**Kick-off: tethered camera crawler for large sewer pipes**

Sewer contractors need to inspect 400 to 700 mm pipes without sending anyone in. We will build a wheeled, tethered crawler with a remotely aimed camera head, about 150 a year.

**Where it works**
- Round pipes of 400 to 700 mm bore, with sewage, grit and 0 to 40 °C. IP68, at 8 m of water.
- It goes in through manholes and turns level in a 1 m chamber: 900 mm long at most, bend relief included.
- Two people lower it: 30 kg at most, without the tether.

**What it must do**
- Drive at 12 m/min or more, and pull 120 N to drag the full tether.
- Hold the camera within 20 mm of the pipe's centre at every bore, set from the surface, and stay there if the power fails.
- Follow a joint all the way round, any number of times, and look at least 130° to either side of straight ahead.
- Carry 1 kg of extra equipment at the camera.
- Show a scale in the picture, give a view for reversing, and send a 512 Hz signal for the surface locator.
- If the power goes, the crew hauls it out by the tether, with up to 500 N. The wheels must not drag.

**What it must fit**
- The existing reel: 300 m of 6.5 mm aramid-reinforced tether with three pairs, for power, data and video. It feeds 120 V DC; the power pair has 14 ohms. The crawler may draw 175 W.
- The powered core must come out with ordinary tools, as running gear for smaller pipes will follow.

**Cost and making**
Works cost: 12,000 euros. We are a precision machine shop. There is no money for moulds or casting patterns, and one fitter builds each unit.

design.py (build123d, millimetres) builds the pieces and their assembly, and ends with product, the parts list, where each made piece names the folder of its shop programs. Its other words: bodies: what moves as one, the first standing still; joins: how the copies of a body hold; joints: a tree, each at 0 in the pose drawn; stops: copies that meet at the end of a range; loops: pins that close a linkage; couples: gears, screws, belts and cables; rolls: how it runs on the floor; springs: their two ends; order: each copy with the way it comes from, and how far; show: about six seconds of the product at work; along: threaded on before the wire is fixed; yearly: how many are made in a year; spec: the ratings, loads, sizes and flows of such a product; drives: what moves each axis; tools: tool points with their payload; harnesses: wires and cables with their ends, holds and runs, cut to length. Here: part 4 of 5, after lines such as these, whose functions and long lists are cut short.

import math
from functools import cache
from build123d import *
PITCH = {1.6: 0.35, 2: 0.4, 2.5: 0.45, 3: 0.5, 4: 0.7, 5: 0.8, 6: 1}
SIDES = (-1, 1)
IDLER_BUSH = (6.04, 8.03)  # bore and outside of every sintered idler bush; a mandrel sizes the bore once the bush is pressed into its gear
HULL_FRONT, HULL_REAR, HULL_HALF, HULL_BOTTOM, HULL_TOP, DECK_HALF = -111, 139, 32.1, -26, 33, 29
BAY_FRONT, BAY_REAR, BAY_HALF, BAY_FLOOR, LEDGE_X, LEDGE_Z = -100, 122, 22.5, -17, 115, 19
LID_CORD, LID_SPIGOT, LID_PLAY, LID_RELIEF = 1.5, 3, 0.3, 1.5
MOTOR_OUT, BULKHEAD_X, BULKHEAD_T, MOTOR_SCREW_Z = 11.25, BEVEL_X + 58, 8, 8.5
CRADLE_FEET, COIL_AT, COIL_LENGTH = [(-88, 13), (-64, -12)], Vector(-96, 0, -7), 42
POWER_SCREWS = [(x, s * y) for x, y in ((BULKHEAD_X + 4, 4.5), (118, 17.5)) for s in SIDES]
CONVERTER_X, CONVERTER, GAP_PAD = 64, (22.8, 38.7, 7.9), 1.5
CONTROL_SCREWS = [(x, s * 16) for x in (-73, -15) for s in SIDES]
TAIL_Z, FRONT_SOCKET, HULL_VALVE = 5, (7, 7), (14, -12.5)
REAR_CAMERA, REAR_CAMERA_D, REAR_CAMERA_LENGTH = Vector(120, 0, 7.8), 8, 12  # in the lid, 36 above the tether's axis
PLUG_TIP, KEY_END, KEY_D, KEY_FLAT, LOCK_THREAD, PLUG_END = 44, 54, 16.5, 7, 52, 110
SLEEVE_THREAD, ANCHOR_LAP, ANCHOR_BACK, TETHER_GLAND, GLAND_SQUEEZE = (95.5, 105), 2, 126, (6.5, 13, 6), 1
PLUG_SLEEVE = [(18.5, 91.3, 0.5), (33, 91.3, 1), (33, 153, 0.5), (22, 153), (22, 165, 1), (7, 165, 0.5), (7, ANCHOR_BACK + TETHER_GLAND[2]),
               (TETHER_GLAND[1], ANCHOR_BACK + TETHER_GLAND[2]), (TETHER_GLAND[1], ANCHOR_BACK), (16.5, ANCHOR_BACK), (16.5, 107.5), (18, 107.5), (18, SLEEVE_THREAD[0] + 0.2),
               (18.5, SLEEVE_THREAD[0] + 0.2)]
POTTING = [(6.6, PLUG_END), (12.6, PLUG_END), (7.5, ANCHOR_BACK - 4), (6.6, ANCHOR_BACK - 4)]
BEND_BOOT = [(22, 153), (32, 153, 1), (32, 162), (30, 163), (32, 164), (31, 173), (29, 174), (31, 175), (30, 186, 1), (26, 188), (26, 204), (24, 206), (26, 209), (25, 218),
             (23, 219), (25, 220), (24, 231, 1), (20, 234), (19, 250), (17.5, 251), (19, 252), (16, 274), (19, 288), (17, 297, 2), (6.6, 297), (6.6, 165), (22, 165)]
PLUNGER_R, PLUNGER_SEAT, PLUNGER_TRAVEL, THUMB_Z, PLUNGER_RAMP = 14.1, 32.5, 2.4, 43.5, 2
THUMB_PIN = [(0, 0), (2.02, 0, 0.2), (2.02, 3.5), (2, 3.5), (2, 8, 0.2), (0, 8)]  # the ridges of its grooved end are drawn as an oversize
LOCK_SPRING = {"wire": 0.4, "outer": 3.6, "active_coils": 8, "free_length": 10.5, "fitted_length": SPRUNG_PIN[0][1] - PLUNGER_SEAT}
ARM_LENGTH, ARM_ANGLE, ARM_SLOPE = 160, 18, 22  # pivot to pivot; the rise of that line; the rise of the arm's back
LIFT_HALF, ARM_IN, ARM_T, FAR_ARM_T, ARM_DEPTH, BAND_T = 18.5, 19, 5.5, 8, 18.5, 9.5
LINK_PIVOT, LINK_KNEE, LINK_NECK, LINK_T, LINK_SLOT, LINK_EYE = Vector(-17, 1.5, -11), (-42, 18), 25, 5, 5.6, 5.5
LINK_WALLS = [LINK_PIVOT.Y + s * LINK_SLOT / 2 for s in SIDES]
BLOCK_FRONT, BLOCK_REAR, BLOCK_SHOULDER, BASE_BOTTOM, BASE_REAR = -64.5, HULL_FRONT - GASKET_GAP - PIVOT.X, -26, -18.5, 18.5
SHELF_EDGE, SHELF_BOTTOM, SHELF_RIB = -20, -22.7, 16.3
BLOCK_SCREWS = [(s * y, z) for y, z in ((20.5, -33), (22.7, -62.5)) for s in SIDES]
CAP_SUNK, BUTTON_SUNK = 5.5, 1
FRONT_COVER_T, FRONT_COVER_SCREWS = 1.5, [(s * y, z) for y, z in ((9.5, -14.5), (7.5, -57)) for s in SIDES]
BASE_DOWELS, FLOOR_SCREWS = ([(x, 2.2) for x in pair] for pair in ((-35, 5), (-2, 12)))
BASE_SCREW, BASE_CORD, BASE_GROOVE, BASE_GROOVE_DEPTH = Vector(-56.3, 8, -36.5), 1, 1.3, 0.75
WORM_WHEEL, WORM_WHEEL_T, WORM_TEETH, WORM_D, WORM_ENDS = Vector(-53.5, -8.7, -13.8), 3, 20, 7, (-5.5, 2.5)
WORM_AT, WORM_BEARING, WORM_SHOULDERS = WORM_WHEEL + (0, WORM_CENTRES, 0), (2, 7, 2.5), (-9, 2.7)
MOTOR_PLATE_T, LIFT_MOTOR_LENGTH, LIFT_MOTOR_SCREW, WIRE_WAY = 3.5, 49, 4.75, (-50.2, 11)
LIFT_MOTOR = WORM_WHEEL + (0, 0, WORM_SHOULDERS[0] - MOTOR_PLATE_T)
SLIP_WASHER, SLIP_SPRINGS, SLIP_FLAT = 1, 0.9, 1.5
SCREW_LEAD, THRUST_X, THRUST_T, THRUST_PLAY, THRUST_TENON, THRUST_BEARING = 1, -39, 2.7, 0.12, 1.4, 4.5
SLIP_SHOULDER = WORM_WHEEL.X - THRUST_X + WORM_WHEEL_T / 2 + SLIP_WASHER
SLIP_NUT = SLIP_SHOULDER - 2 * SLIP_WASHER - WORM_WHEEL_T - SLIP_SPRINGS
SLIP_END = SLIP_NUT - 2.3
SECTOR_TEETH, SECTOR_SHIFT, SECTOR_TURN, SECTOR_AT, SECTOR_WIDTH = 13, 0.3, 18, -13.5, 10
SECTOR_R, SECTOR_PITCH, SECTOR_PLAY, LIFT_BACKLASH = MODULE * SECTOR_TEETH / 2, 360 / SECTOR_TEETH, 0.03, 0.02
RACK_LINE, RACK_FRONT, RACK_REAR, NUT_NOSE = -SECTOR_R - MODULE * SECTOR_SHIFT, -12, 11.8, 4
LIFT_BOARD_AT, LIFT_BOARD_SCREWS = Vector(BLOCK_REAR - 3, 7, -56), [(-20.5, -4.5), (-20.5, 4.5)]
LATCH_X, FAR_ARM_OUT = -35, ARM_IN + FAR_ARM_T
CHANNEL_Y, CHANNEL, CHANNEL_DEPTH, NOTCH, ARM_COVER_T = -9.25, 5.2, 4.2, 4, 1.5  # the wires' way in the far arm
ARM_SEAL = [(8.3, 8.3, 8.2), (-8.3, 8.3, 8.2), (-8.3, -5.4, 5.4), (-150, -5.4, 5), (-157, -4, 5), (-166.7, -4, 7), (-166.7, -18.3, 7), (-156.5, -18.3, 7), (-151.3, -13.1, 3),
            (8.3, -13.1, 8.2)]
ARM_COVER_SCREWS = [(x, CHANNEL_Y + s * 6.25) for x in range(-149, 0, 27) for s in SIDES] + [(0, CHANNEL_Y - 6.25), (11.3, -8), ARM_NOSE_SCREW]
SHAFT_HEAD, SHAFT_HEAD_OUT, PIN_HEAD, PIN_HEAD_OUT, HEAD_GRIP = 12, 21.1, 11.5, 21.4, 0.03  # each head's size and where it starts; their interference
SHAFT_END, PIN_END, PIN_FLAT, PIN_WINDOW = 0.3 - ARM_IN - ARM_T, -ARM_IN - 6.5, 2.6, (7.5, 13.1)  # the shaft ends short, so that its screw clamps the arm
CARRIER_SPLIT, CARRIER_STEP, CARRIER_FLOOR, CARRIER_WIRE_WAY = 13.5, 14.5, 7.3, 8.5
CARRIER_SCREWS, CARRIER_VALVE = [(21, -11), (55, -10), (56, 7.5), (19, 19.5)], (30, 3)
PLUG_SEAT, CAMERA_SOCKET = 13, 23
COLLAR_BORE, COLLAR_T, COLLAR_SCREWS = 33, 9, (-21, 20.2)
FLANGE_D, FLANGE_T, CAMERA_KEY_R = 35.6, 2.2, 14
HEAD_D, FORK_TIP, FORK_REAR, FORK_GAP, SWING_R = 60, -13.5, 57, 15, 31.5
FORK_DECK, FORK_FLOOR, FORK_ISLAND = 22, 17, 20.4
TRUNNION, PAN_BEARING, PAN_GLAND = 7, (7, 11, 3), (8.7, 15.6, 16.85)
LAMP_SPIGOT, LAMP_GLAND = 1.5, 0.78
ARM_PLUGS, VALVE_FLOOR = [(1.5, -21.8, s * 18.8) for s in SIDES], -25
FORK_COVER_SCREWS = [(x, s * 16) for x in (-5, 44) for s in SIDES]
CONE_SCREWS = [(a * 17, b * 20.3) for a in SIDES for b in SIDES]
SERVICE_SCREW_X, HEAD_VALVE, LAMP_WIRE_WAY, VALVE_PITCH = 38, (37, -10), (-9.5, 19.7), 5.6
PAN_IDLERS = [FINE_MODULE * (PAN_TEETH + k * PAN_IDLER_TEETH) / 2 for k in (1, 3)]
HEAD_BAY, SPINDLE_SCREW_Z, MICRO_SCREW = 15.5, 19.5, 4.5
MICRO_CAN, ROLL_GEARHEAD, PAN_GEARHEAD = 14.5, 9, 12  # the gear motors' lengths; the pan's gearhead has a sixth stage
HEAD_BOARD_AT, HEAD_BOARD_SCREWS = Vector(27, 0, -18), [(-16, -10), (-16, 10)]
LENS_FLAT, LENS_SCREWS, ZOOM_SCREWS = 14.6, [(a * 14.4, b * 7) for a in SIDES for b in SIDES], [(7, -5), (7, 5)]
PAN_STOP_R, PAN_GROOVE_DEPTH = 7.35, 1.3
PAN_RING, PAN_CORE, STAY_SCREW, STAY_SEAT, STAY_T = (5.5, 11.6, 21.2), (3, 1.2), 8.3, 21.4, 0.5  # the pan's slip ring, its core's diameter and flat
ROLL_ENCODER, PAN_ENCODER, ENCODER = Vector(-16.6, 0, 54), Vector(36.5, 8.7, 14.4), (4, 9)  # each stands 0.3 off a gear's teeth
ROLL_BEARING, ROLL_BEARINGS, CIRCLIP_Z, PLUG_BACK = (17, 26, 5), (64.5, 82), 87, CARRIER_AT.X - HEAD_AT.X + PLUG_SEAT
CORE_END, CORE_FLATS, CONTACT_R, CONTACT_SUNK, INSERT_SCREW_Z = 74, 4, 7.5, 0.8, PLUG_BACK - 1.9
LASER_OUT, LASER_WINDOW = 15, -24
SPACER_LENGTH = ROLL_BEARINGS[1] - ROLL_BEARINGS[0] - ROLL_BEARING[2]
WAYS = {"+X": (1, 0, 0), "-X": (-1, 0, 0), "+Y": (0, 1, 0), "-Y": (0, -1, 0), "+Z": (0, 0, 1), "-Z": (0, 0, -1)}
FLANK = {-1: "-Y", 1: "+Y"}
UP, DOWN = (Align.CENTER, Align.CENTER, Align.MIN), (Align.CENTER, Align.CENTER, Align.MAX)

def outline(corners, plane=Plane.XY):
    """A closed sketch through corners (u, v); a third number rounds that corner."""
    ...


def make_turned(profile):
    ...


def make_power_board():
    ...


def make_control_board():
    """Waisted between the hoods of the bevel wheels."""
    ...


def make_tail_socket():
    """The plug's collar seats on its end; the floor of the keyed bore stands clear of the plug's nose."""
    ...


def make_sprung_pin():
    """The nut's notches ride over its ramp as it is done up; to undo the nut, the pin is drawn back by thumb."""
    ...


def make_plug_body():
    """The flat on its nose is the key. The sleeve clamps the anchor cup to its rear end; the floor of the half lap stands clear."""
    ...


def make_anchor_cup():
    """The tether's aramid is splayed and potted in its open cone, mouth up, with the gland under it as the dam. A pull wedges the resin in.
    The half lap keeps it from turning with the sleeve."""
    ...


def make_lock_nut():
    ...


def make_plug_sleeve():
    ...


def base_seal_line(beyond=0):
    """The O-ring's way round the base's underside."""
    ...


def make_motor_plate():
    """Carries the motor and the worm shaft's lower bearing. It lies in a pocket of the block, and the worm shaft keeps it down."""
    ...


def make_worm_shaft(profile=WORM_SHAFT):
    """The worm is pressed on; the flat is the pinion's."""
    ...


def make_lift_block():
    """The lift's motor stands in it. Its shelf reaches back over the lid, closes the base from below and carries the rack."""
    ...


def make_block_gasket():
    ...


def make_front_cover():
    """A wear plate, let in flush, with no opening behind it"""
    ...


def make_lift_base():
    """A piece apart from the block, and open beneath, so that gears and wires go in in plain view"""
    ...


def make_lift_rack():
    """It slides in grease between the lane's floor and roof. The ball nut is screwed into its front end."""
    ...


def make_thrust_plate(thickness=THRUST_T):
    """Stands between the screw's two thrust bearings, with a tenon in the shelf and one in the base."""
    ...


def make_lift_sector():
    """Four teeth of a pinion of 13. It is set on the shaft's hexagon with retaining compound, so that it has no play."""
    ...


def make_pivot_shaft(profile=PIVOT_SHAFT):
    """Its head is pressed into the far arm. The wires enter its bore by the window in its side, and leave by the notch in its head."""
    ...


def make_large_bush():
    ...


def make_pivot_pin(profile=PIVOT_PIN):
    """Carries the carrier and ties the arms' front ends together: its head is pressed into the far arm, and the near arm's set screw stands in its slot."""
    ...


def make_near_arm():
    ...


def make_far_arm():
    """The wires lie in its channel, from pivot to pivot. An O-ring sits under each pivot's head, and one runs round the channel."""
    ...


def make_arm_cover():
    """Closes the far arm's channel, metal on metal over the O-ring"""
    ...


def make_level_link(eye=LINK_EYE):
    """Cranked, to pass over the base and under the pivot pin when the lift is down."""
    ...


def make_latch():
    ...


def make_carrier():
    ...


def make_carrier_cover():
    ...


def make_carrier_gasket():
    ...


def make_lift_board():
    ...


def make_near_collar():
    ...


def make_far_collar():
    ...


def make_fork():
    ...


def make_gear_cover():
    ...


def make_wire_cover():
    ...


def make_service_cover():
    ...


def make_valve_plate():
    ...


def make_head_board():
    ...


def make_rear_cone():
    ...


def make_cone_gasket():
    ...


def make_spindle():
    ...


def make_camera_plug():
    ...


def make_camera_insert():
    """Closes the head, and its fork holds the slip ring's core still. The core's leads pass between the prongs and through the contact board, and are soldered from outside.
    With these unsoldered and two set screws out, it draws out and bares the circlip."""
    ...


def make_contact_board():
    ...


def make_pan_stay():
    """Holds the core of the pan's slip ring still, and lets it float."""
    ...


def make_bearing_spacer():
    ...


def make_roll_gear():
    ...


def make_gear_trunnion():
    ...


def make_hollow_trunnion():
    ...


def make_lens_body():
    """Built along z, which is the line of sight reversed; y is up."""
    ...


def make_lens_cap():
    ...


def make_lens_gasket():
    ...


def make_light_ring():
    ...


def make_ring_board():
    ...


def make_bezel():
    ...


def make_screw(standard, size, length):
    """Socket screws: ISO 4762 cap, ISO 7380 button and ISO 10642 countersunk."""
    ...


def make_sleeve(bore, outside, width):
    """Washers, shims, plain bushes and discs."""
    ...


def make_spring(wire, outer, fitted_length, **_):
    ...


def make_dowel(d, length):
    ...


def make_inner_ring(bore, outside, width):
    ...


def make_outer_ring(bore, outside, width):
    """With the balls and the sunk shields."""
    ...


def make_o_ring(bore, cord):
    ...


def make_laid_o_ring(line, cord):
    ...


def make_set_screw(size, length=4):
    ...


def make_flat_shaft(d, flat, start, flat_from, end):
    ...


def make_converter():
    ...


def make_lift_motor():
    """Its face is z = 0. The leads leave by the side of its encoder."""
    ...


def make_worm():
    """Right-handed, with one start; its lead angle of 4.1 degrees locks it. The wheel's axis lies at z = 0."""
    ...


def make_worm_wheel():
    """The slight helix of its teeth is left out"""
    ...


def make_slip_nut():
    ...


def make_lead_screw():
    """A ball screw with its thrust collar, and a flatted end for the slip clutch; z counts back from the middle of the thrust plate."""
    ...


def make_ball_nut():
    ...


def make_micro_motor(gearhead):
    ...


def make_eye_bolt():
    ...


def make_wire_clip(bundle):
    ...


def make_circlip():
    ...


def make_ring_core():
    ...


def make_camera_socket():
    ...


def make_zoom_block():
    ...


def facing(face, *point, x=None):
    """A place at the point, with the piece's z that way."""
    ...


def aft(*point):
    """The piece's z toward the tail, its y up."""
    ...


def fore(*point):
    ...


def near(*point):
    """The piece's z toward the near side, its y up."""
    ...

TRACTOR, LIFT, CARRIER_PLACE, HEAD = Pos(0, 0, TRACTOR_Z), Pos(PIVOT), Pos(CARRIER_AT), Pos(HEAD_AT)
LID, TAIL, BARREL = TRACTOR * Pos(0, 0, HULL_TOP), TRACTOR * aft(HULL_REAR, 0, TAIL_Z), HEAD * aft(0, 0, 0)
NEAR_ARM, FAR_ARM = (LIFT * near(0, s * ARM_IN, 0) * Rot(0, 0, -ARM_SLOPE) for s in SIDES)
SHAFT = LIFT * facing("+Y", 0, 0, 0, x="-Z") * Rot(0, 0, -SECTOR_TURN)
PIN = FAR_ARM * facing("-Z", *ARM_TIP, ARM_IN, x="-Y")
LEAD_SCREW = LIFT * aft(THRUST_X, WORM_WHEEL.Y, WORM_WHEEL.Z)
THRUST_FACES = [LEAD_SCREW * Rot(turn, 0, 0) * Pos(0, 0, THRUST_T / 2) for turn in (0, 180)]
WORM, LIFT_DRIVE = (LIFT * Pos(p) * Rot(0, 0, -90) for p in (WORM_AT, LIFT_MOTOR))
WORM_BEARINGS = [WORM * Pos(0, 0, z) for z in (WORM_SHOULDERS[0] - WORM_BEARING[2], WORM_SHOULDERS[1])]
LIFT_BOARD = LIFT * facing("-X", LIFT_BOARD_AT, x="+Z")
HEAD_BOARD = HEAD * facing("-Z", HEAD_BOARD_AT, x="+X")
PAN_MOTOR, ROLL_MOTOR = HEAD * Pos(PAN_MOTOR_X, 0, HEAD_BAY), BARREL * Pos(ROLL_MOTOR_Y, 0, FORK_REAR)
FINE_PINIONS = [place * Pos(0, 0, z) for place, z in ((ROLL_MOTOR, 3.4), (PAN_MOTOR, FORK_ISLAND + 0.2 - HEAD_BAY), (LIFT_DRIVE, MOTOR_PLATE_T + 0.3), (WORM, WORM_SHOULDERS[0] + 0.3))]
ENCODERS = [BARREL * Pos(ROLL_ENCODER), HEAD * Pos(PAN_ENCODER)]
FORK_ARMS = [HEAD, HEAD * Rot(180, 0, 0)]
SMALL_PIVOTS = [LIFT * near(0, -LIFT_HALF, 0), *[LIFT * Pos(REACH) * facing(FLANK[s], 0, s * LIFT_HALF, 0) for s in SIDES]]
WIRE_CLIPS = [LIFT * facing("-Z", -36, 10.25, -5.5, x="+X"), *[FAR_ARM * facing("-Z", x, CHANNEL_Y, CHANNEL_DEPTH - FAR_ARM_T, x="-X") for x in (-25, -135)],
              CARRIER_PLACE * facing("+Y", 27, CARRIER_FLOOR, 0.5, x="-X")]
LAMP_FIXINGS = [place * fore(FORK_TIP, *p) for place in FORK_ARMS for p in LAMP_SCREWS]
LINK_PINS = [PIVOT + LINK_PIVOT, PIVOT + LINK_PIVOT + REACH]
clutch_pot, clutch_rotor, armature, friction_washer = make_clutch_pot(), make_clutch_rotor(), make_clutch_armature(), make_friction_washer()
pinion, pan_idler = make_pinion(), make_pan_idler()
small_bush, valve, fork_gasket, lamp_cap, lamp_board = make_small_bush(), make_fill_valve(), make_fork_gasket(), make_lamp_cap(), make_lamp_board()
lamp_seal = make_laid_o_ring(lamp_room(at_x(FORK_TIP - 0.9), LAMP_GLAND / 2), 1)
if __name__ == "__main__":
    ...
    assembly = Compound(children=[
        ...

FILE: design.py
        *[TRACTOR * facing("-Z", *p, LEDGE_Z) * make_sleeve(2.5, 3.6, 5.7) for p in CONTROL_SCREWS[:2]],  # Post insert
        *[TRACTOR * Pos(*p, BAY_FLOOR) * make_sleeve(3, 4.2, 5.7) for p in CRADLE_FEET],  # Foot insert
        TRACTOR * aft(COIL_AT) * make_dowel(12, COIL_LENGTH),  # Locating coil-1
        TRACTOR * Pos(0, 0, LEDGE_Z) * make_control_board(),  # Control board-1
        *[TRACTOR * Pos(*p, LEDGE_Z + 1.6) * make_screw(4762, 2.5, 8) for p in CONTROL_SCREWS],  # Control board screw
        TRACTOR * Pos(0, 0, LEDGE_Z) * make_power_board(),  # Power board-1
        TRACTOR * Pos(0, 0, LEDGE_Z + 1.6) * make_converter(),  # Converter-1
        TRACTOR * Pos(CONVERTER_X, 0, HULL_TOP - LID_SPIGOT) * Box(*CONVERTER[:2], GAP_PAD, align=DOWN),  # Gap pad-1
        *[TRACTOR * Pos(*p, LEDGE_Z + 1.6) * make_screw(4762, 2.5, 6) for p in POWER_SCREWS],  # Power board screw
        TRACTOR * aft(HULL_FRONT, *FRONT_SOCKET) * make_turned([(0, -3.4), (11, -3.4), (11, -1), (15.5, -1), (15.5, 0), (13.95, 0), (13.95, 12), (0, 12)]),  # Front socket-1
        LID * aft(REAR_CAMERA) * make_turned([(0, -REAR_CAMERA_LENGTH), (7.95, -REAR_CAMERA_LENGTH), (7.95, 0), (9.5, 0), (9.5, 1.5, 0.5), (0, 1.5)]),  # Reversing camera-1
        *[p * valve for p in (TRACTOR * aft(HULL_REAR, *HULL_VALVE), CARRIER_PLACE * facing("+Y", CARRIER_VALVE[0], LIFT_HALF, CARRIER_VALVE[1]))],  # Fill valve

        TAIL * make_tail_socket(),  # Tail socket-1
        TAIL * Pos(0, 0, -1.5) * make_o_ring(17, 2),  # Tail O-ring-1
        TAIL * Pos(0, PLUNGER_R) * make_sprung_pin(),  # Sprung pin-1
        TAIL * facing("+Y", 0, PLUNGER_R - 1.6, THUMB_Z) * make_turned(THUMB_PIN),  # Thumb pin-1
        TAIL * Pos(0, PLUNGER_R, PLUNGER_SEAT) * make_spring(**LOCK_SPRING),  # Lock spring-1
        TAIL * Pos(0, 0, PLUG_TIP - 8) * make_sleeve(0, 11.95, 8),  # Tail insert-1
        TAIL * Pos(0, 0, PLUG_TIP) * make_sleeve(0, 11.95, 8),  # Plug insert-1
        TAIL * make_plug_body(),  # Plug body-1
        TAIL * Pos(0, 0, 56.5) * make_o_ring(14, 1.5),  # Plug O-ring-1
        TAIL * make_lock_nut(),  # Lock nut-1
        TAIL * make_plug_sleeve(),  # Plug sleeve-1
        TAIL * Pos(0, 0, 94) * make_o_ring(16, 1.5),  # Sleeve O-ring-1
        TAIL * make_anchor_cup(),  # Anchor cup-1
        TAIL * make_turned(POTTING),  # Potting-1
        TAIL * Pos(0, 0, ANCHOR_BACK - GLAND_SQUEEZE / 2) * make_sleeve(*TETHER_GLAND[:2], TETHER_GLAND[2] + GLAND_SQUEEZE),  # Tether gland-1
        TAIL * make_turned(BEND_BOOT),  # Bend boot-1
        TAIL * Pos(0, 0, 193) * make_sleeve(25.8, 27, 9),  # Boot band-1

        LIFT * make_lift_block(),  # Lift block-1
        LIFT * aft(BLOCK_REAR, 0, 0) * make_block_gasket(),  # Block gasket-1
        *[LIFT * fore(BLOCK_FRONT + CAP_SUNK, *p) * make_screw(4762, 5, 20) for p in BLOCK_SCREWS[:2]],  # Block screw
        *[LIFT * fore(BLOCK_FRONT + BUTTON_SUNK, *p) * make_screw(7380, 5, 25) for p in BLOCK_SCREWS[2:]],  # Lower block screw
        LIFT * fore(BLOCK_FRONT + FRONT_COVER_T, 0, 0) * make_front_cover(),  # Front cover-1
        *[LIFT * fore(BLOCK_FRONT, *p) * make_screw(10642, 2, 4) for p in FRONT_COVER_SCREWS],  # Front cover screw
        LIFT_BOARD * make_lift_board(),  # Lift board-1
        *[LIFT_BOARD * facing("-Z", *p, 0) * make_screw(4762, 2, 4) for p in LIFT_BOARD_SCREWS],  # Lift board screw
        LIFT_DRIVE * make_lift_motor(),  # Lift motor-1
        LIFT_DRIVE * make_flat_shaft(3, 1, -3, 2, 6.5),  # Lift motor shaft-1
        LIFT * Pos(LIFT_MOTOR) * make_motor_plate(),  # Motor plate-1
        *[LIFT_DRIVE * Pos(0, s * LIFT_MOTOR_SCREW, MOTOR_PLATE_T - 1.7) * make_screw(4762, 1.6, 4) for s in SIDES],  # Lift motor screw
        *[p * make_outer_ring(*WORM_BEARING) for p in WORM_BEARINGS],  # Worm bearing outer
        *[p * make_inner_ring(*WORM_BEARING) for p in WORM_BEARINGS],  # Worm bearing inner
        WORM * make_worm_shaft(),  # Worm shaft-1
        WORM * make_worm(),  # Worm-1
        LEAD_SCREW * Pos(0, 0, SLIP_SHOULDER - SLIP_WASHER - WORM_WHEEL_T) * make_worm_wheel(),  # Worm wheel-1
        *[LEAD_SCREW * Pos(0, 0, z) * friction_washer for z in (SLIP_SHOULDER - SLIP_WASHER, SLIP_NUT + SLIP_SPRINGS)],  # Friction washer
        LEAD_SCREW * Pos(0, 0, SLIP_NUT) * make_turned([(4.2, 0), (8, 0.1), (8, SLIP_SPRINGS), (4.2, SLIP_SPRINGS - 0.1)]),  # Disc springs-1
        LEAD_SCREW * Pos(0, 0, SLIP_NUT - 2) * make_slip_nut(),  # Slip nut-1
        LEAD_SCREW * make_lead_screw(),  # Lead screw-1
        LIFT * aft(RACK_FRONT, WORM_WHEEL.Y, WORM_WHEEL.Z) * make_ball_nut(),  # Ball nut-1
        LEAD_SCREW * Pos(0, 0, -THRUST_T / 2) * make_thrust_plate(),  # Thrust plate-1
        *[p * make_sleeve(6.2, 12, 3.2) for p in THRUST_FACES],  # Thrust bearing seat
        *[p * Pos(0, 0, 3.2) * make_sleeve(6, 11.8, THRUST_BEARING - 3.2) for p in THRUST_FACES],  # Thrust bearing runner
        THRUST_FACES[1] * Pos(0, 0, THRUST_BEARING) * make_sleeve(6, 10, 2.7),  # Thrust nut-1
        LIFT * Pos(0, WORM_WHEEL.Y, 0) * make_lift_rack(),  # Lift rack-1
        LIFT * make_lift_base(),  # Lift base-1
        LIFT * Pos(0, 0, BASE_BOTTOM + BASE_GROOVE_DEPTH / 2) * make_laid_o_ring(outline(base_seal_line()), BASE_CORD),  # Base O-ring-1
        *[LIFT * Pos(*p, BASE_BOTTOM - 2.5) * make_dowel(4, 6) for p in BASE_DOWELS],  # Base dowel
        LIFT * facing("-Z", BASE_SCREW) * make_screw(4762, 4, 25),  # Base screw-1
        *[LIFT * facing("-Z", *p, SHELF_BOTTOM) * make_screw(10642, 3, 10) for p in FLOOR_SCREWS],  # Floor screw
        SHAFT * make_pivot_shaft(),  # Pivot shaft-1
        SHAFT * Pos(0, 0, SECTOR_AT) * Rot(0, 0, -SECTOR_PITCH / 2) * make_lift_sector(),  # Lift sector-1
        *[p * small_bush for p in SMALL_PIVOTS],  # Small bush
        *[p * Pos(0, 0, z) * make_o_ring(8, 1.2) for p, z in ((SMALL_PIVOTS[0], -3.3), (SMALL_PIVOTS[2], -3.3), (PIN, PIN_HEAD_OUT - 0.8))],  # Small pivot O-ring
        SHAFT * Pos(0, 0, LIFT_HALF) * make_large_bush(),  # Large bush-1
        SHAFT * Pos(0, 0, LIFT_HALF - 3.3) * make_o_ring(10, 1.2),  # Large pivot O-ring-1
        NEAR_ARM * make_near_arm(),  # Near arm-1
        NEAR_ARM * Pos(0, 0, ARM_T) * make_sleeve(4.3, 9, 0.8),  # Arm washer-1
        NEAR_ARM * Pos(0, 0, ARM_T + 0.8) * make_screw(7380, 4, 8),  # Arm screw-1
        NEAR_ARM * Pos(LATCH_X, 0, ARM_T / 2 - 3) * make_latch(),  # Latch-1
        NEAR_ARM * facing("+Y", LATCH_X, 7, ARM_T / 2, x="+X") * make_eye_bolt(),  # Eye bolt-1
        FAR_ARM * make_far_arm(),  # Far arm-1
        SHAFT * Pos(0, 0, SHAFT_HEAD_OUT - 0.7) * make_o_ring(10, 1),  # Shaft head O-ring-1
        FAR_ARM * Pos(0, 0, BASE_GROOVE_DEPTH / 2 - FAR_ARM_T) * make_laid_o_ring(outline(ARM_SEAL), BASE_CORD),  # Arm O-ring-1
        FAR_ARM * Pos(0, 0, -FAR_ARM_T - ARM_COVER_T) * make_arm_cover(),  # Arm cover-1
        *[FAR_ARM * facing("-Z", *p, -FAR_ARM_T - ARM_COVER_T) * make_screw(10642, 2, 5) for p in ARM_COVER_SCREWS],  # Arm cover screw
        PIN * make_pivot_pin(),  # Pivot pin-1
        PIN * Pos(0, 0, 5.8) * make_o_ring(6, 1.2),  # Pin O-ring-1
        PIN * facing("+X", PIN_FLAT + 5, 0, -ARM_IN - ARM_T / 2) * make_set_screw(3, 5),  # Pin screw-1
        near(LINK_PINS[0]) * Pos(0, 0, -LINK_T / 2) * Rot(0, 0, -ARM_ANGLE) * make_level_link(),  # Level link-1
        *[near(p) * Pos(0, 0, -LINK_T / 2) * make_sleeve(4.04, 5.53, LINK_T) for p in LINK_PINS],  # Link bush
        *[near(p.X, y, p.Z) * make_dowel(4, 18) for p, y in zip(LINK_PINS, (LINK_WALLS[0] + 18, 12.8))],  # Link pin
        CARRIER_PLACE * make_carrier(),  # Carrier-1
        CARRIER_PLACE * near(0, CARRIER_SPLIT, 0) * make_carrier_cover(),  # Carrier cover-1
        CARRIER_PLACE * near(0, CARRIER_SPLIT, 0) * make_carrier_gasket(),  # Carrier gasket-1
        *[CARRIER_PLACE * facing("+Y", x, LIFT_HALF, z) * make_screw(10642, 3, 10) for x, z in CARRIER_SCREWS],  # Carrier screw
        *[p * make_wire_clip(2.8) for p in WIRE_CLIPS],  # Wire clip
        CARRIER_PLACE * aft(PLUG_SEAT, 0, 0) * make_camera_socket(),  # Camera socket-1
        CARRIER_PLACE * aft(PLUG_SEAT - 2.4, 0, CAMERA_KEY_R) * make_dowel(2, 6),  # Camera key-1
        BARREL * Pos(0, 0, 70) * make_near_collar(),  # Near collar-1
        BARREL * Pos(0, 0, 70) * make_far_collar(),  # Far collar-1
        HEAD * near(74.5, -10, COLLAR_SCREWS[0]) * make_screw(4762, 4, 16),  # Lower collar screw-1
        HEAD * near(74.5, -10, COLLAR_SCREWS[1]) * make_screw(4762, 2.5, 16),  # Upper collar screw-1

        BARREL * make_camera_plug(),  # Camera plug-1
        BARREL * Pos(0, 0, 79) * make_o_ring(27, 1.5),  # Camera plug O-ring-1
        BARREL * make_camera_insert(),  # Camera insert-1
        BARREL * Pos(0, 0, 88.35) * make_o_ring(24, 1),  # Insert O-ring-1
        *[HEAD * facing(FLANK[s], INSERT_SCREW_Z, s * 14.8, 0) * make_set_screw(2, 3) for s in SIDES],  # Insert screw
        HEAD * facing("-X", PLUG_BACK - CONTACT_SUNK, 0, 0, x="+Y") * make_contact_board(),  # Contact board-1
        BARREL * Pos(0, 0, 60.2) * make_roll_gear(),  # Roll gear-1
        *[BARREL * Pos(0, 0, z) * make_outer_ring(*ROLL_BEARING) for z in ROLL_BEARINGS],  # Roll bearing outer
        *[BARREL * Pos(0, 0, z) * make_inner_ring(*ROLL_BEARING) for z in ROLL_BEARINGS],  # Roll bearing inner
        BARREL * Pos(0, 0, ROLL_BEARINGS[1] - SPACER_LENGTH) * make_bearing_spacer(),  # Bearing spacer-1
        BARREL * Pos(0, 0, CIRCLIP_Z) * make_circlip(),  # Circlip-1
        BARREL * make_spindle(),  # Spindle-1
        *[BARREL * Pos(0, s * SPINDLE_SCREW_Z, 59.5) * make_screw(10642, 2.5, 6) for s in SIDES],  # Spindle screw
        BARREL * make_turned([(0, 58), (12.5, 58), (12.5, 71), (5.1, 71), (5.1, 62), (0, 62)]),  # Slip ring case-1
        BARREL * make_ring_core(),  # Slip ring core-1
        BARREL * make_rear_cone(),  # Rear cone-1
        BARREL * Pos(0, 0, 66.3) * make_o_ring(30, 1.5),  # Roll seal-1
        BARREL * Pos(0, 0, FORK_REAR) * make_cone_gasket(),  # Cone gasket-1
        *[BARREL * Pos(*p, 59.5) * make_screw(4762, 2, 6) for p in CONE_SCREWS],  # Cone screw
        HEAD * make_fork(),  # Fork-1
        ROLL_MOTOR * make_micro_motor(ROLL_GEARHEAD),  # Roll motor-1
        ROLL_MOTOR * make_flat_shaft(3, 1, -3, 2, 6.5),  # Roll motor shaft-1
        PAN_MOTOR * make_micro_motor(PAN_GEARHEAD),  # Pan motor-1
        PAN_MOTOR * make_flat_shaft(3, 1, -3, 2, 7.4),  # Pan motor shaft-1
        *[p * make_dowel(*ENCODER) for p in ENCODERS],  # Encoder
        *[ROLL_MOTOR * Pos(0, s * MICRO_SCREW, 1.2) * make_screw(4762, 1.6, 3) for s in SIDES],  # Roll motor screw
        *[PAN_MOTOR * Pos(0, s * MICRO_SCREW, 2) * make_screw(4762, 1.6, 4) for s in SIDES],  # Pan motor screw
        *[p * pinion for p in FINE_PINIONS],  # Pinion
        *[HEAD * Pos(x, 0, FORK_ISLAND - 3.2) * make_dowel(3, 6) for x in PAN_IDLERS],  # Pan pin
        HEAD * Pos(-PAN_STOP_R, 0, -LENS_FLAT - 4) * make_dowel(2, 5),  # Pan stop-1
        *[HEAD * Pos(x, 0, FORK_ISLAND + 0.1) * pan_idler for x in PAN_IDLERS],  # Pan idler
        *[p * Pos(0, 0, FORK_ISLAND - 3) * make_outer_ring(*PAN_BEARING) for p in FORK_ARMS],  # Pan bearing outer
        *[p * Pos(0, 0, FORK_ISLAND - 3) * make_inner_ring(*PAN_BEARING) for p in FORK_ARMS],  # Pan bearing inner
        *[p * Pos(0, 0, sum(PAN_GLAND[1:]) / 2) * make_o_ring(TRUNNION, 1) for p in FORK_ARMS],  # Pan seal
        FORK_ARMS[0] * make_gear_trunnion(),  # Gear trunnion-1
        FORK_ARMS[1] * make_hollow_trunnion(),  # Hollow trunnion-1
        FORK_ARMS[1] * make_turned([(0, PAN_RING[1]), PAN_RING[:2], PAN_RING[::2], (3.1, PAN_RING[2]), (3.1, 13), (0, 13)]),  # Pan ring case-1
        FORK_ARMS[1] * make_flat_shaft(*PAN_CORE, 13, PAN_RING[2], STAY_SEAT + 1),  # Pan ring core-1
        FORK_ARMS[1] * Pos(0, 0, STAY_SEAT) * make_pan_stay(),  # Pan stay-1
        FORK_ARMS[1] * Pos(0, STAY_SCREW, STAY_SEAT + STAY_T) * make_screw(4762, 2, 4),  # Stay screw-1
        HEAD_BOARD * make_head_board(),  # Head board-1
        *[HEAD_BOARD * Pos(*p, 1) * make_screw(4762, 2, 4) for p in HEAD_BOARD_SCREWS],  # Head board screw
        *[p * Pos(0, 0, FORK_DECK) * fork_gasket for p in FORK_ARMS],  # Fork gasket

        FORK_ARMS[0] * make_gear_cover(),  # Gear cover-1
        FORK_ARMS[1] * make_wire_cover(),  # Wire cover-1
        *[p * Pos(*q, 23.5) * make_screw(4762, 2, 5) for p in FORK_ARMS for q in FORK_COVER_SCREWS],  # Fork cover screw
        HEAD * near(SERVICE_SCREW_X, -28, 0) * make_service_cover(),  # Service cover-1
        HEAD * near(SERVICE_SCREW_X, -29.5, 0) * make_screw(10642, 2, 4),  # Service screw-1
        HEAD * near(HEAD_VALVE[0], VALVE_FLOOR, HEAD_VALVE[1]) * make_turned([(0, -4), (3, -4, 0.3), (3, 0), (4, 0), (4, 1.2, 0.3), (0, 1.2)]),  # Head valve-1
        HEAD * near(HEAD_VALVE[0], VALVE_FLOOR, HEAD_VALVE[1]) * make_valve_plate(),  # Valve plate-1
        HEAD * near(HEAD_VALVE[0] - VALVE_PITCH, VALVE_FLOOR - 1.5, HEAD_VALVE[1]) * make_screw(10642, 2, 4),  # Valve screw-1
        *[HEAD * near(p) * make_set_screw(4) for p in ARM_PLUGS],  # Fork plug
        *[p * fore(FORK_TIP - LAMP_SPIGOT, 0, 0) * lamp_board for p in FORK_ARMS],  # Lamp board
        *[p * aft(0, 0, 0) * lamp_cap for p in FORK_ARMS],  # Lamp cap
        *[p * lamp_seal for p in FORK_ARMS],  # Lamp O-ring
        *[p * make_sleeve(2.2, 3, 4) for p in LAMP_FIXINGS],  # Lamp sleeve
        *[p * Pos(0, 0, 4) * make_sleeve(2.2, 5, 0.3) for p in LAMP_FIXINGS],  # Lamp washer
        *[p * Pos(0, 0, 4.3) * make_screw(4762, 2, 8) for p in LAMP_FIXINGS],  # Lamp screw
        BARREL * make_lens_body(),  # Lens body-1
        BARREL * make_zoom_block(),  # Zoom block-1
        *[HEAD * Pos(*p, LENS_FLAT) * make_screw(10642, 2, 8) for p in ZOOM_SCREWS],  # Zoom screw
        BARREL * Pos(0, 0, 11) * make_lens_gasket(),  # Lens gasket-1
        BARREL * make_lens_cap(),  # Lens cap-1
        *[BARREL * Pos(*p, 15) * make_screw(4762, 2, 8) for p in LENS_SCREWS],  # Lens cap screw
        HEAD * fore(-10.5, 0, 0) * make_ring_board(),  # Ring board-1
        *[HEAD * fore(-11.5, s * LASER_OUT, 0) * make_dowel(3.3, 5) for s in SIDES],  # Laser
        BARREL * make_light_ring(),  # Light ring-1
        BARREL * make_bezel(),  # Bezel-1
        BARREL * Pos(0, 0, -26.5) * make_sleeve(0, 20, 1.5),  # Window-1
    ])

# ---------------------------------------------------------------- product
ALUMINIUM, STAINLESS, DRY_STAINLESS, GEAR_STEEL = "aluminium 6061-T6", "stainless steel 304", "stainless steel 303", "alloy steel 42CrMo4"
MARINE_STAINLESS, HARD_STAINLESS = "stainless steel 316", "stainless steel 420"
MAGNET_STEEL, CASE_STEEL = "free-cutting steel 11SMnPb30", "case-hardening steel 16MnCr5"
MADE = [
    (ALUMINIUM, "aluminium", "Hull, Bulkhead, Pinion block, Lift base, Carrier, Carrier cover"),
    (ALUMINIUM, "black anodised", "Gear case"),
    (ALUMINIUM, "#9c9992 anodised", "Fork, Gear cover, Wire cover, Rear cone, Lens body, Lens cap, Bezel"),
    (STAINLESS, "stainless steel", "Lobed cover, Rim ring, Side cover, Front cover, Valve plate, Service cover, Carriage frame, Hub, Wheel cap, "
     "Axle guard, Lid, End axle, Middle axle, Tail socket, Plug body, Anchor cup, Lock nut, Plug sleeve, Lift block, Arm cover, Latch, Near collar, Far collar, "
     "Camera plug, Gear trunnion, Hollow trunnion, Sprung pin, Lock spring, Clutch spring, Friction washer, Pan stay"),
    (DRY_STAINLESS, "stainless steel", "Axle cap, Spindle, Bearing spacer, Pinion, Worm shaft, Motor plate"),
    (MARINE_STAINLESS, "stainless steel", "Hook, Near arm, Far arm"),
    (HARD_STAINLESS, "stainless steel", "Wheel shaft, Pivot shaft, Pivot pin, Level link, Lift rack, Thrust plate"),
    (GEAR_STEEL, "blackened steel", "Input gear, Drop idler, Output gear, Axle gear, Axle idler, Bevel shaft, Pinion shaft, Lift sector"),
    (MAGNET_STEEL, "blackened steel", "Clutch pot"),
    (CASE_STEEL, "blackened steel", "Clutch rotor, Clutch armature"),
    ("brass C360", "brass", "Output ring, Roll gear, Pan idler"),
    ("acetal (POM)", "black plastic", "Small bush, Large bush"),
    ("PA12", "white plastic", "Coil cradle"),
    ("PC", "clear", "Light ring, Lamp cap"),
    ("PC", "black plastic", "Camera insert"),
    ("rubber NBR", "black rubber", "Side gasket, Block gasket, Carrier gasket, Fork gasket, Cone gasket, Lens gasket"),
    ("FR4", "green plastic", "Power board, Control board, Lift board, Head board, Contact board"),
    ("FR4", "white plastic", "Ring board, Lamp board"),
]
STANDARD = {
    "Foot screw": "ISO4762 M5x20", "Cover screw": "ISO10642 M3x8", "Cover dowel": "ISO2338 4x10", "Hook screw": "ISO7380 M4x10", "Hook washer": "ISO7089 M4",
    "Guard screw": "ISO7380 M3x10", "Pan stop": "ISO2338 2x5", "Side dowel": "ISO2338 3x8", "Base dowel": "ISO2338 4x6", "Camera key": "ISO2338 2x6",
    "Lower block screw": "ISO7380 M5x25", "Lamp screw": "ISO4762 M2x8", "Fork plug": "ISO4026 M4x4", "Lamp washer": "ISO7089 M2", "Stay screw": "ISO4762 M2x4",
    "Lift motor screw": "ISO4762 M1.6x4", "Slip nut": "ISO4035 M4", "Pin screw": "ISO4026 M3x5", "Insert screw": "ISO4026 M2x3",
    "Axle screw": "ISO10642 M4x10", "Drop pin": "ISO2338 6x20", "Ring screw": "ISO10642 M3x5", "Rim screw": "ISO10642 M3x10", "Wheel screw": "ISO10642 M6x16",
    "Lid screw": "ISO4762 M2.5x6", "Side screw": "ISO10642 M3x8", "Idler pin": "ISO2338 6x10", "Bevel screw": "ISO4026 M3x4", "Drive motor screw": "ISO10642 M2.5x12",
    "Resistor screw": "ISO7380 M3x6", "Keel screw": "ISO10642 M3x16", "Control board screw": "ISO4762 M2.5x8", "Power board screw": "ISO4762 M2.5x6",
    "Block screw": "ISO4762 M5x20", "Front cover screw": "ISO10642 M2x4", "Lift board screw": "ISO4762 M2x4", "Base screw": "ISO4762 M4x25", "Floor screw": "ISO10642 M3x10",
    "Arm washer": "ISO7089 M4", "Arm screw": "ISO7380 M4x8", "Arm cover screw": "ISO10642 M2x5", "Carrier screw": "ISO10642 M3x10",
    "Lower collar screw": "ISO4762 M4x16", "Upper collar screw": "ISO4762 M2.5x16", "Spindle screw": "ISO10642 M2.5x6", "Cone screw": "ISO4762 M2x6",
    "Roll motor screw": "ISO4762 M1.6x3", "Pan motor screw": "ISO4762 M1.6x4", "Pan pin": "ISO2338 3x6", "Head board screw": "ISO4762 M2x4",
    "Fork cover screw": "ISO4762 M2x5", "Service screw": "ISO10642 M2x4", "Valve screw": "ISO10642 M2x4", "Zoom screw": "ISO10642 M2x8", "Lens cap screw": "ISO4762 M2x8",
    "Axle O-ring": "ORING 10x1.5", "Tail O-ring": "ORING 17x2", "Plug O-ring": "ORING 14x1.5", "Small pivot O-ring": "ORING 8x1.2", "Large pivot O-ring": "ORING 10x1.2",
    "Camera plug O-ring": "ORING 27x1.5", "Roll seal": "ORING 30x1.5", "Pan seal": "ORING 7x1", "Nose O-ring": "ORING 22x1.5", "Output O-ring": "ORING 55x1.5",
    "Wheel O-ring": "ORING 15x1.5", "Sleeve O-ring": "ORING 16x1.5", "Shaft head O-ring": "ORING 10x1", "Pin O-ring": "ORING 6x1.2", "Insert O-ring": "ORING 24x1",
    **{f"{name} bearing {ring}": f"BEARING {size}" for name, size in (("Frame", 6801), ("Wheel", 6002), ("Axle", 6800), ("Pinion", 6800), ("Bevel", 696), ("Roll", 6803))
       for ring in ("outer", "inner")},
}


def thread(d, start, end, male=False, pitch=None):
    return {"male": male, "d": d, "pitch": pitch or PITCH[d], "from": start, "to": end}


MICRO_THREADS = [thread(1.6, [0, s * MICRO_SCREW, 0], [0, s * MICRO_SCREW, -3]) for s in SIDES]
UNITS = [  # what is bought; then each of its pieces with material, finish, grams and threads
    ("pneumatic rib tyre 6 x 1 1/4 with butyl tube and angled valve", ("Tyre", "rubber NR", "#7d8288 rubber", 130), ("Inner tube", "rubber", "black rubber", 35)),
    ("O-ring 167 x 1.5 NBR", ("Lid O-ring", "rubber NBR", "black rubber", 1.2)),
    ("O-ring 69 x 1 NBR", ("Base O-ring", "rubber NBR", "black rubber", 0.2)),
    ("O-ring 119 x 1 NBR", ("Arm O-ring", "rubber NBR", "black rubber", 0.4)),
    ("O-ring 20 x 1 NBR", ("Lamp O-ring", "rubber NBR", "black rubber", 0.1)),
    ("spacer sleeve 2.2 x 3 x 4", ("Lamp sleeve", "stainless steel", "stainless steel", 0.1)),
    ("cable gland sealing ring 6.5 x 13 x 7, pressed to 6", ("Tether gland", "rubber NBR", "black rubber", 0.8)),
    ("hardened stainless dowel pin ISO 8734 C1, 4 x 18", ("Link pin", "stainless steel", "stainless steel", 1.8)),
    ("stainless half-length grooved pin ISO 8741, 2 x 8", ("Thumb pin", "stainless steel", "stainless steel", 0.2)),
    ("thrust ball bearing F6-12M, 6 x 12 x 4.5, 2.2 kN static", ("Thrust bearing seat", "steel", "steel", 1.5), ("Thrust bearing runner", "steel", "steel", 0.7)),
    ("radial lip seal 15 x 24 x 5 NBR", ("Wheel seal", "rubber NBR", "black rubber", 2)),
    ("radial lip seal 10 x 17 x 3 NBR", ("Axle seal", "rubber NBR", "black rubber", 1)),
    ("ball bearing MR148, 8 x 14 x 3.5", ("Hull bearing outer", "steel", "steel", 1.2), ("Hull bearing inner", "steel", "steel", 0.7)),
    ("ball bearing MR117ZZ, 7 x 11 x 3", ("Pan bearing outer", "steel", "steel", 0.5), ("Pan bearing inner", "steel", "steel", 0.3)),
    ("ball bearing MR72, 2 x 7 x 2.5", ("Worm bearing outer", "steel", "steel", 0.35), ("Worm bearing inner", "steel", "steel", 0.1)),
    (f"sintered bronze bush 6 x 8 x 10, sized to {IDLER_BUSH[0]} after pressing", ("Drop bush", "bronze", "bronze", 1.5)),
    (f"sintered bronze bush 6 x 8 x 5, sized to {IDLER_BUSH[0]} after pressing", ("Idler bush", "bronze", "bronze", 0.8)),
    ("PTFE-lined wrapped bush 4 x 5.5 x 5", ("Link bush", "bronze", "bronze", 0.4)),
    ("spacer ring 8 x 11 x 3", ("Bevel shim", "steel", "steel", 1)),
    ("case-hardened bevel gear, module 1.25, 30 teeth, face 7", ("Bevel wheel", "steel", "steel", 48, [thread(3, [0, 7.5, 1.25], [0, 3, 1.25])])),
    ("case-hardened bevel pinion, module 1.25, 15 teeth, face 7", ("Bevel pinion", "steel", "steel", 10)),
    ("brushless 4-pole gear motor 22 mm, 24 V 90 W, run at 31 mN m and 13700 rpm, reinforced planetary 72:1 for 3 N m, with Hall sensors as its encoder",
     ("Drive motor", "steel", "black paint", 205, [thread(2.5, [0, s * MOTOR_SCREW_Z, 0], [0, s * MOTOR_SCREW_Z, -5]) for s in SIDES]), ("Drive motor shaft", "steel", "steel", 6)),
    ("potted solenoid coil 12.6 x 19 x 8, 24 V 4 W", ("Clutch coil", "copper", "black plastic", 7)),
    ("PTFE washer 6.2 x 9.8 x 0.5", ("Clutch washer", "PTFE", "white plastic", 0.05)),
    ("power resistor TO-220, 10 ohms, 35 W, with an insulated tab", ("Brake resistor", "copper", "black plastic", 2)),
    ("isolated DC-DC converter module DCM3623, 43 to 154 V in, 24 V 240 W out", ("Converter", "resin", "black plastic", 24)),
    ("self-adhesive thermal gap pad 5 W/m K, 2 thick, pressed to 1.5", ("Gap pad", "silicone rubber", "#8f9bb0 rubber", 4)),
    ("knurled heat-set insert M2.5", ("Post insert", "brass", "brass", 0.25, [thread(2.5, [0, 0, 0], [0, 0, 5.7])])),
    ("knurled heat-set insert M3", ("Foot insert", "brass", "brass", 0.3, [thread(3, [0, 0, 0], [0, 0, 5.7])])),
    ("ferrite locating coil 512 Hz, 12 x 42, 12 V 1 W", ("Locating coil", "copper", "copper", 27)),
    ("sealed 6-way socket with spring contacts", ("Front socket", "PBT-GF30", "black plastic", 5)),
    ("sealed reversing camera 8 mm with three LEDs, 12 V 1 W", ("Reversing camera", "stainless steel", "black plastic", 5)),
    ("gas fill valve M5 with sealing ring and cap", ("Fill valve", "stainless steel", "stainless steel", 2, [thread(5, [0, 0, 0], [0, 0, -5], male=True)])),
    ("gas fill valve M3 with sealing ring", ("Head valve", "stainless steel", "blackened steel", 0.4, [thread(3, [0, 0, 0], [0, 0, -4], male=True)])),
    ("keyed 6-pole pin insert 12 mm with potted leads, 250 V 5 A", ("Tail insert", "PBT-GF30", "black plastic", 2)),
    ("keyed 6-pole socket insert 12 mm with solder cups, 250 V 5 A", ("Plug insert", "PBT-GF30", "black plastic", 2)),
    ("two-part epoxy resin, poured round the tether's splayed aramid", ("Potting", "resin", "clear", 0.7)),
    ("ribbed bend relief boot for 6.5 mm cable", ("Bend boot", "rubber CR", "black rubber", 70)),
    ("crimp band 26 mm", ("Boot band", "stainless steel", "stainless steel", 4)),
    ("DC gear motor 13 mm, 12 V 7 W, planetary 5:1, with encoder",
     ("Lift motor", "steel", "black paint", 36, [thread(1.6, [0, s * LIFT_MOTOR_SCREW, 0], [0, s * LIFT_MOTOR_SCREW, -3]) for s in SIDES]), ("Lift motor shaft", "steel", "steel", 0.5)),
    ("hardened worm, module 0.5, one start, 7 mm", ("Worm", "steel", "steel", 1.9)),
    ("bronze worm wheel, module 0.5, 20 teeth", ("Worm wheel", "bronze", "bronze", 1.7)),
    ("two nested disc springs 8 x 4.2 x 0.4, EN 16983", ("Disc springs", "spring steel", "blackened steel", 0.2)),
    ("ball screw 6 x 1 with threaded nut, 2.2 kN static, thrust collar and lock nut",
     ("Lead screw", "steel", "steel", 11, [thread(6, [0, 0, 7], [0, 0, 36], True, SCREW_LEAD), thread(6, [0, 0, -8.8], [0, 0, -6], True, 0.5),
                                          thread(4, [0, 0, SLIP_END], [0, 0, SLIP_NUT + SLIP_SPRINGS], True)]),
     ("Ball nut", "steel", "steel", 8, [thread(6, [0, 0, -11], [0, 0, NUT_NOSE], pitch=SCREW_LEAD), thread(10, [0, 0, 0], [0, 0, NUT_NOSE], True, 1)]),
     ("Thrust nut", "steel", "steel", 1, [thread(6, [0, 0, 0], [0, 0, 2.7], pitch=0.5)])),
    ("self-adhesive wire clip for a bundle of up to 2.8 mm", ("Wire clip", "PA6", "white plastic", 0.1)),
    ("eye bolt M3x12", ("Eye bolt", "stainless steel", "stainless steel", 1.5, [thread(3, [0, 0, 0], [0, 0, -12], male=True)])),
    ("6-way socket insert 23 mm with spring contacts", ("Camera socket", "PBT-GF30", "black plastic", 3)),
    ("circlip for a 17 mm shaft", ("Circlip", "spring steel", "blackened steel", 0.7)),
    ("capsule slip ring 12.5 mm, 6 ways, 2 A", ("Slip ring case", "PBT-GF30", "black plastic", 3), ("Slip ring core", "brass", "brass", 1)),
    ("capsule slip ring 5.5 mm, 8 ways, 1 A", ("Pan ring case", "stainless steel", "stainless steel", 0.7), ("Pan ring core", "brass", "brass", 0.3)),
    ("inductive gear-tooth encoder 4 x 9, two channels, 3.3 V", ("Encoder", "stainless steel", "stainless steel", 0.5)),
    ("DC gear motor 12 mm, 12 V 2 W, 500:1, torque-limited", ("Roll motor", "steel", "zinc steel", 9.5, MICRO_THREADS), ("Roll motor shaft", "steel", "steel", 0.5)),
    ("DC gear motor 12 mm, 12 V 2 W, 1000:1, torque-limited", ("Pan motor", "steel", "zinc steel", 10.5, MICRO_THREADS), ("Pan motor shaft", "steel", "steel", 0.5)),
    ("laser diode module 3.3 mm, 650 nm, 1 mW, with 12 V driver", ("Laser", "brass", "brass", 0.3)),
    ("miniature 10x zoom camera block, 12 V 2 W", ("Zoom block", "aluminium", "black plastic", 22, [thread(2, [x, 9.5, z], [x, 5.5, z]) for z, x in ZOOM_SCREWS])),
    ("sapphire window 20 x 1.5", ("Window", "glass", "clear", 2)),
]
PIECES = {
    **{name: {"folder": name.lower().replace(" ", "_"), "material": material, "finish": finish} for material, finish, names in MADE for name in names.split(", ")},
    **{name: {"bought": size, **({"material": "stainless steel A2", "finish": "stainless steel"} if size.startswith("ISO") else {})} for name, size in STANDARD.items()},
    **{name: {"bought": unit, **dict(zip(("material", "finish", "grams", "threads"), rest))} for unit, *parts in UNITS for name, *rest in parts},
}
PIECES["Hull"]["threads"] = [thread(20, [HULL_REAR - 3, 0, TAIL_Z], [BAY_REAR, 0, TAIL_Z], pitch=1.5)]
PIECES["Tail socket"]["threads"] = [thread(20, [0, 0, -3], [0, 0, -11], True, 1.5), thread(24, [0, 0, LOCK_THREAD], [0, 0, 60], True, 3)]
PIECES["Lock nut"]["threads"] = [thread(24, [0, 0, LOCK_THREAD], [0, 0, 60], pitch=3)]
PIECES["Plug body"]["threads"] = [thread(18, *[[0, 0, z] for z in SLEEVE_THREAD], True, 1.5)]
PIECES["Plug sleeve"]["threads"] = [thread(18, *[[0, 0, z] for _, z in PLUG_SLEEVE[-3:-1]], pitch=1.5)]
PIECES["Lift rack"]["threads"] = [thread(10, [RACK_FRONT, 0, WORM_WHEEL.Z], [RACK_FRONT + NUT_NOSE, 0, WORM_WHEEL.Z], pitch=1)]
PIECES["Circlip"]["flexible"] = True


def nth(names, k, each=1):
    """The k-th set of "each" copies of these pieces, counted from 0."""
    return [f"{name}-{k * each + i + 1}" for name in names.split(", ") for i in range(each)]


def every(names, count=1):
    return nth(names, 0, count)


def joined(how, name, hosts):
    """The copies of a piece, in turn, to these hosts."""
    return [[f"{name}-{k + 1}", host, how] for k, host in enumerate(hosts)]


def spot(place, *point):
    return [round(v, 2) for v in (place * Pos(*point)).position]


def hinge(name, on, at, axis, **more):
    return {"name": name, "type": "hinge", "on": on, "moves": more.pop("moves", name), "at": list(at), "axis": list(WAYS[axis]), **more}


def geared(follows, drive, ratio, follower, driver):
    return {"follows": follows, "drive": drive, "ratio": ratio, "between": [follower, driver]}


def put(copies, way=None, travel=40, **more):
    copies = copies.split(", ") if isinstance(copies, str) else copies
    return {"put": copies, **({"from": list(WAYS.get(way, way)), "travel": travel} if way else {}), **more}


def aside(name, steps, way, travel=40, **more):
    """A group that is built aside and then put in."""
    return [{"group": name, "steps": steps}, put("@" + name, way, travel, **more)]


def bearing(name, k, way, **more):
    return put(nth(f"{name} bearing outer, {name} bearing inner", k), way, **more)


BODIES = {"chassis": ["Carriage frame-1"]}
GEARED_SHAFTS = [name for i in (0, 1) for name in (f"End axle-{2 * i + 1}", f"Bevel shaft-{i + 1}", f"Middle axle-{i + 1}", f"End axle-{2 * i + 2}")]
WHEEL_AXLES = [name for name in GEARED_SHAFTS if "axle" in name]
JOINTS, COUPLES, SPRINGS, STOPS, HULL_STEPS, DRIVE_STEPS, PINION_STEPS, AXLE_STEPS, CASE_STEPS, GEAR_STEPS, WHEEL_STEPS = ([] for _ in range(11))
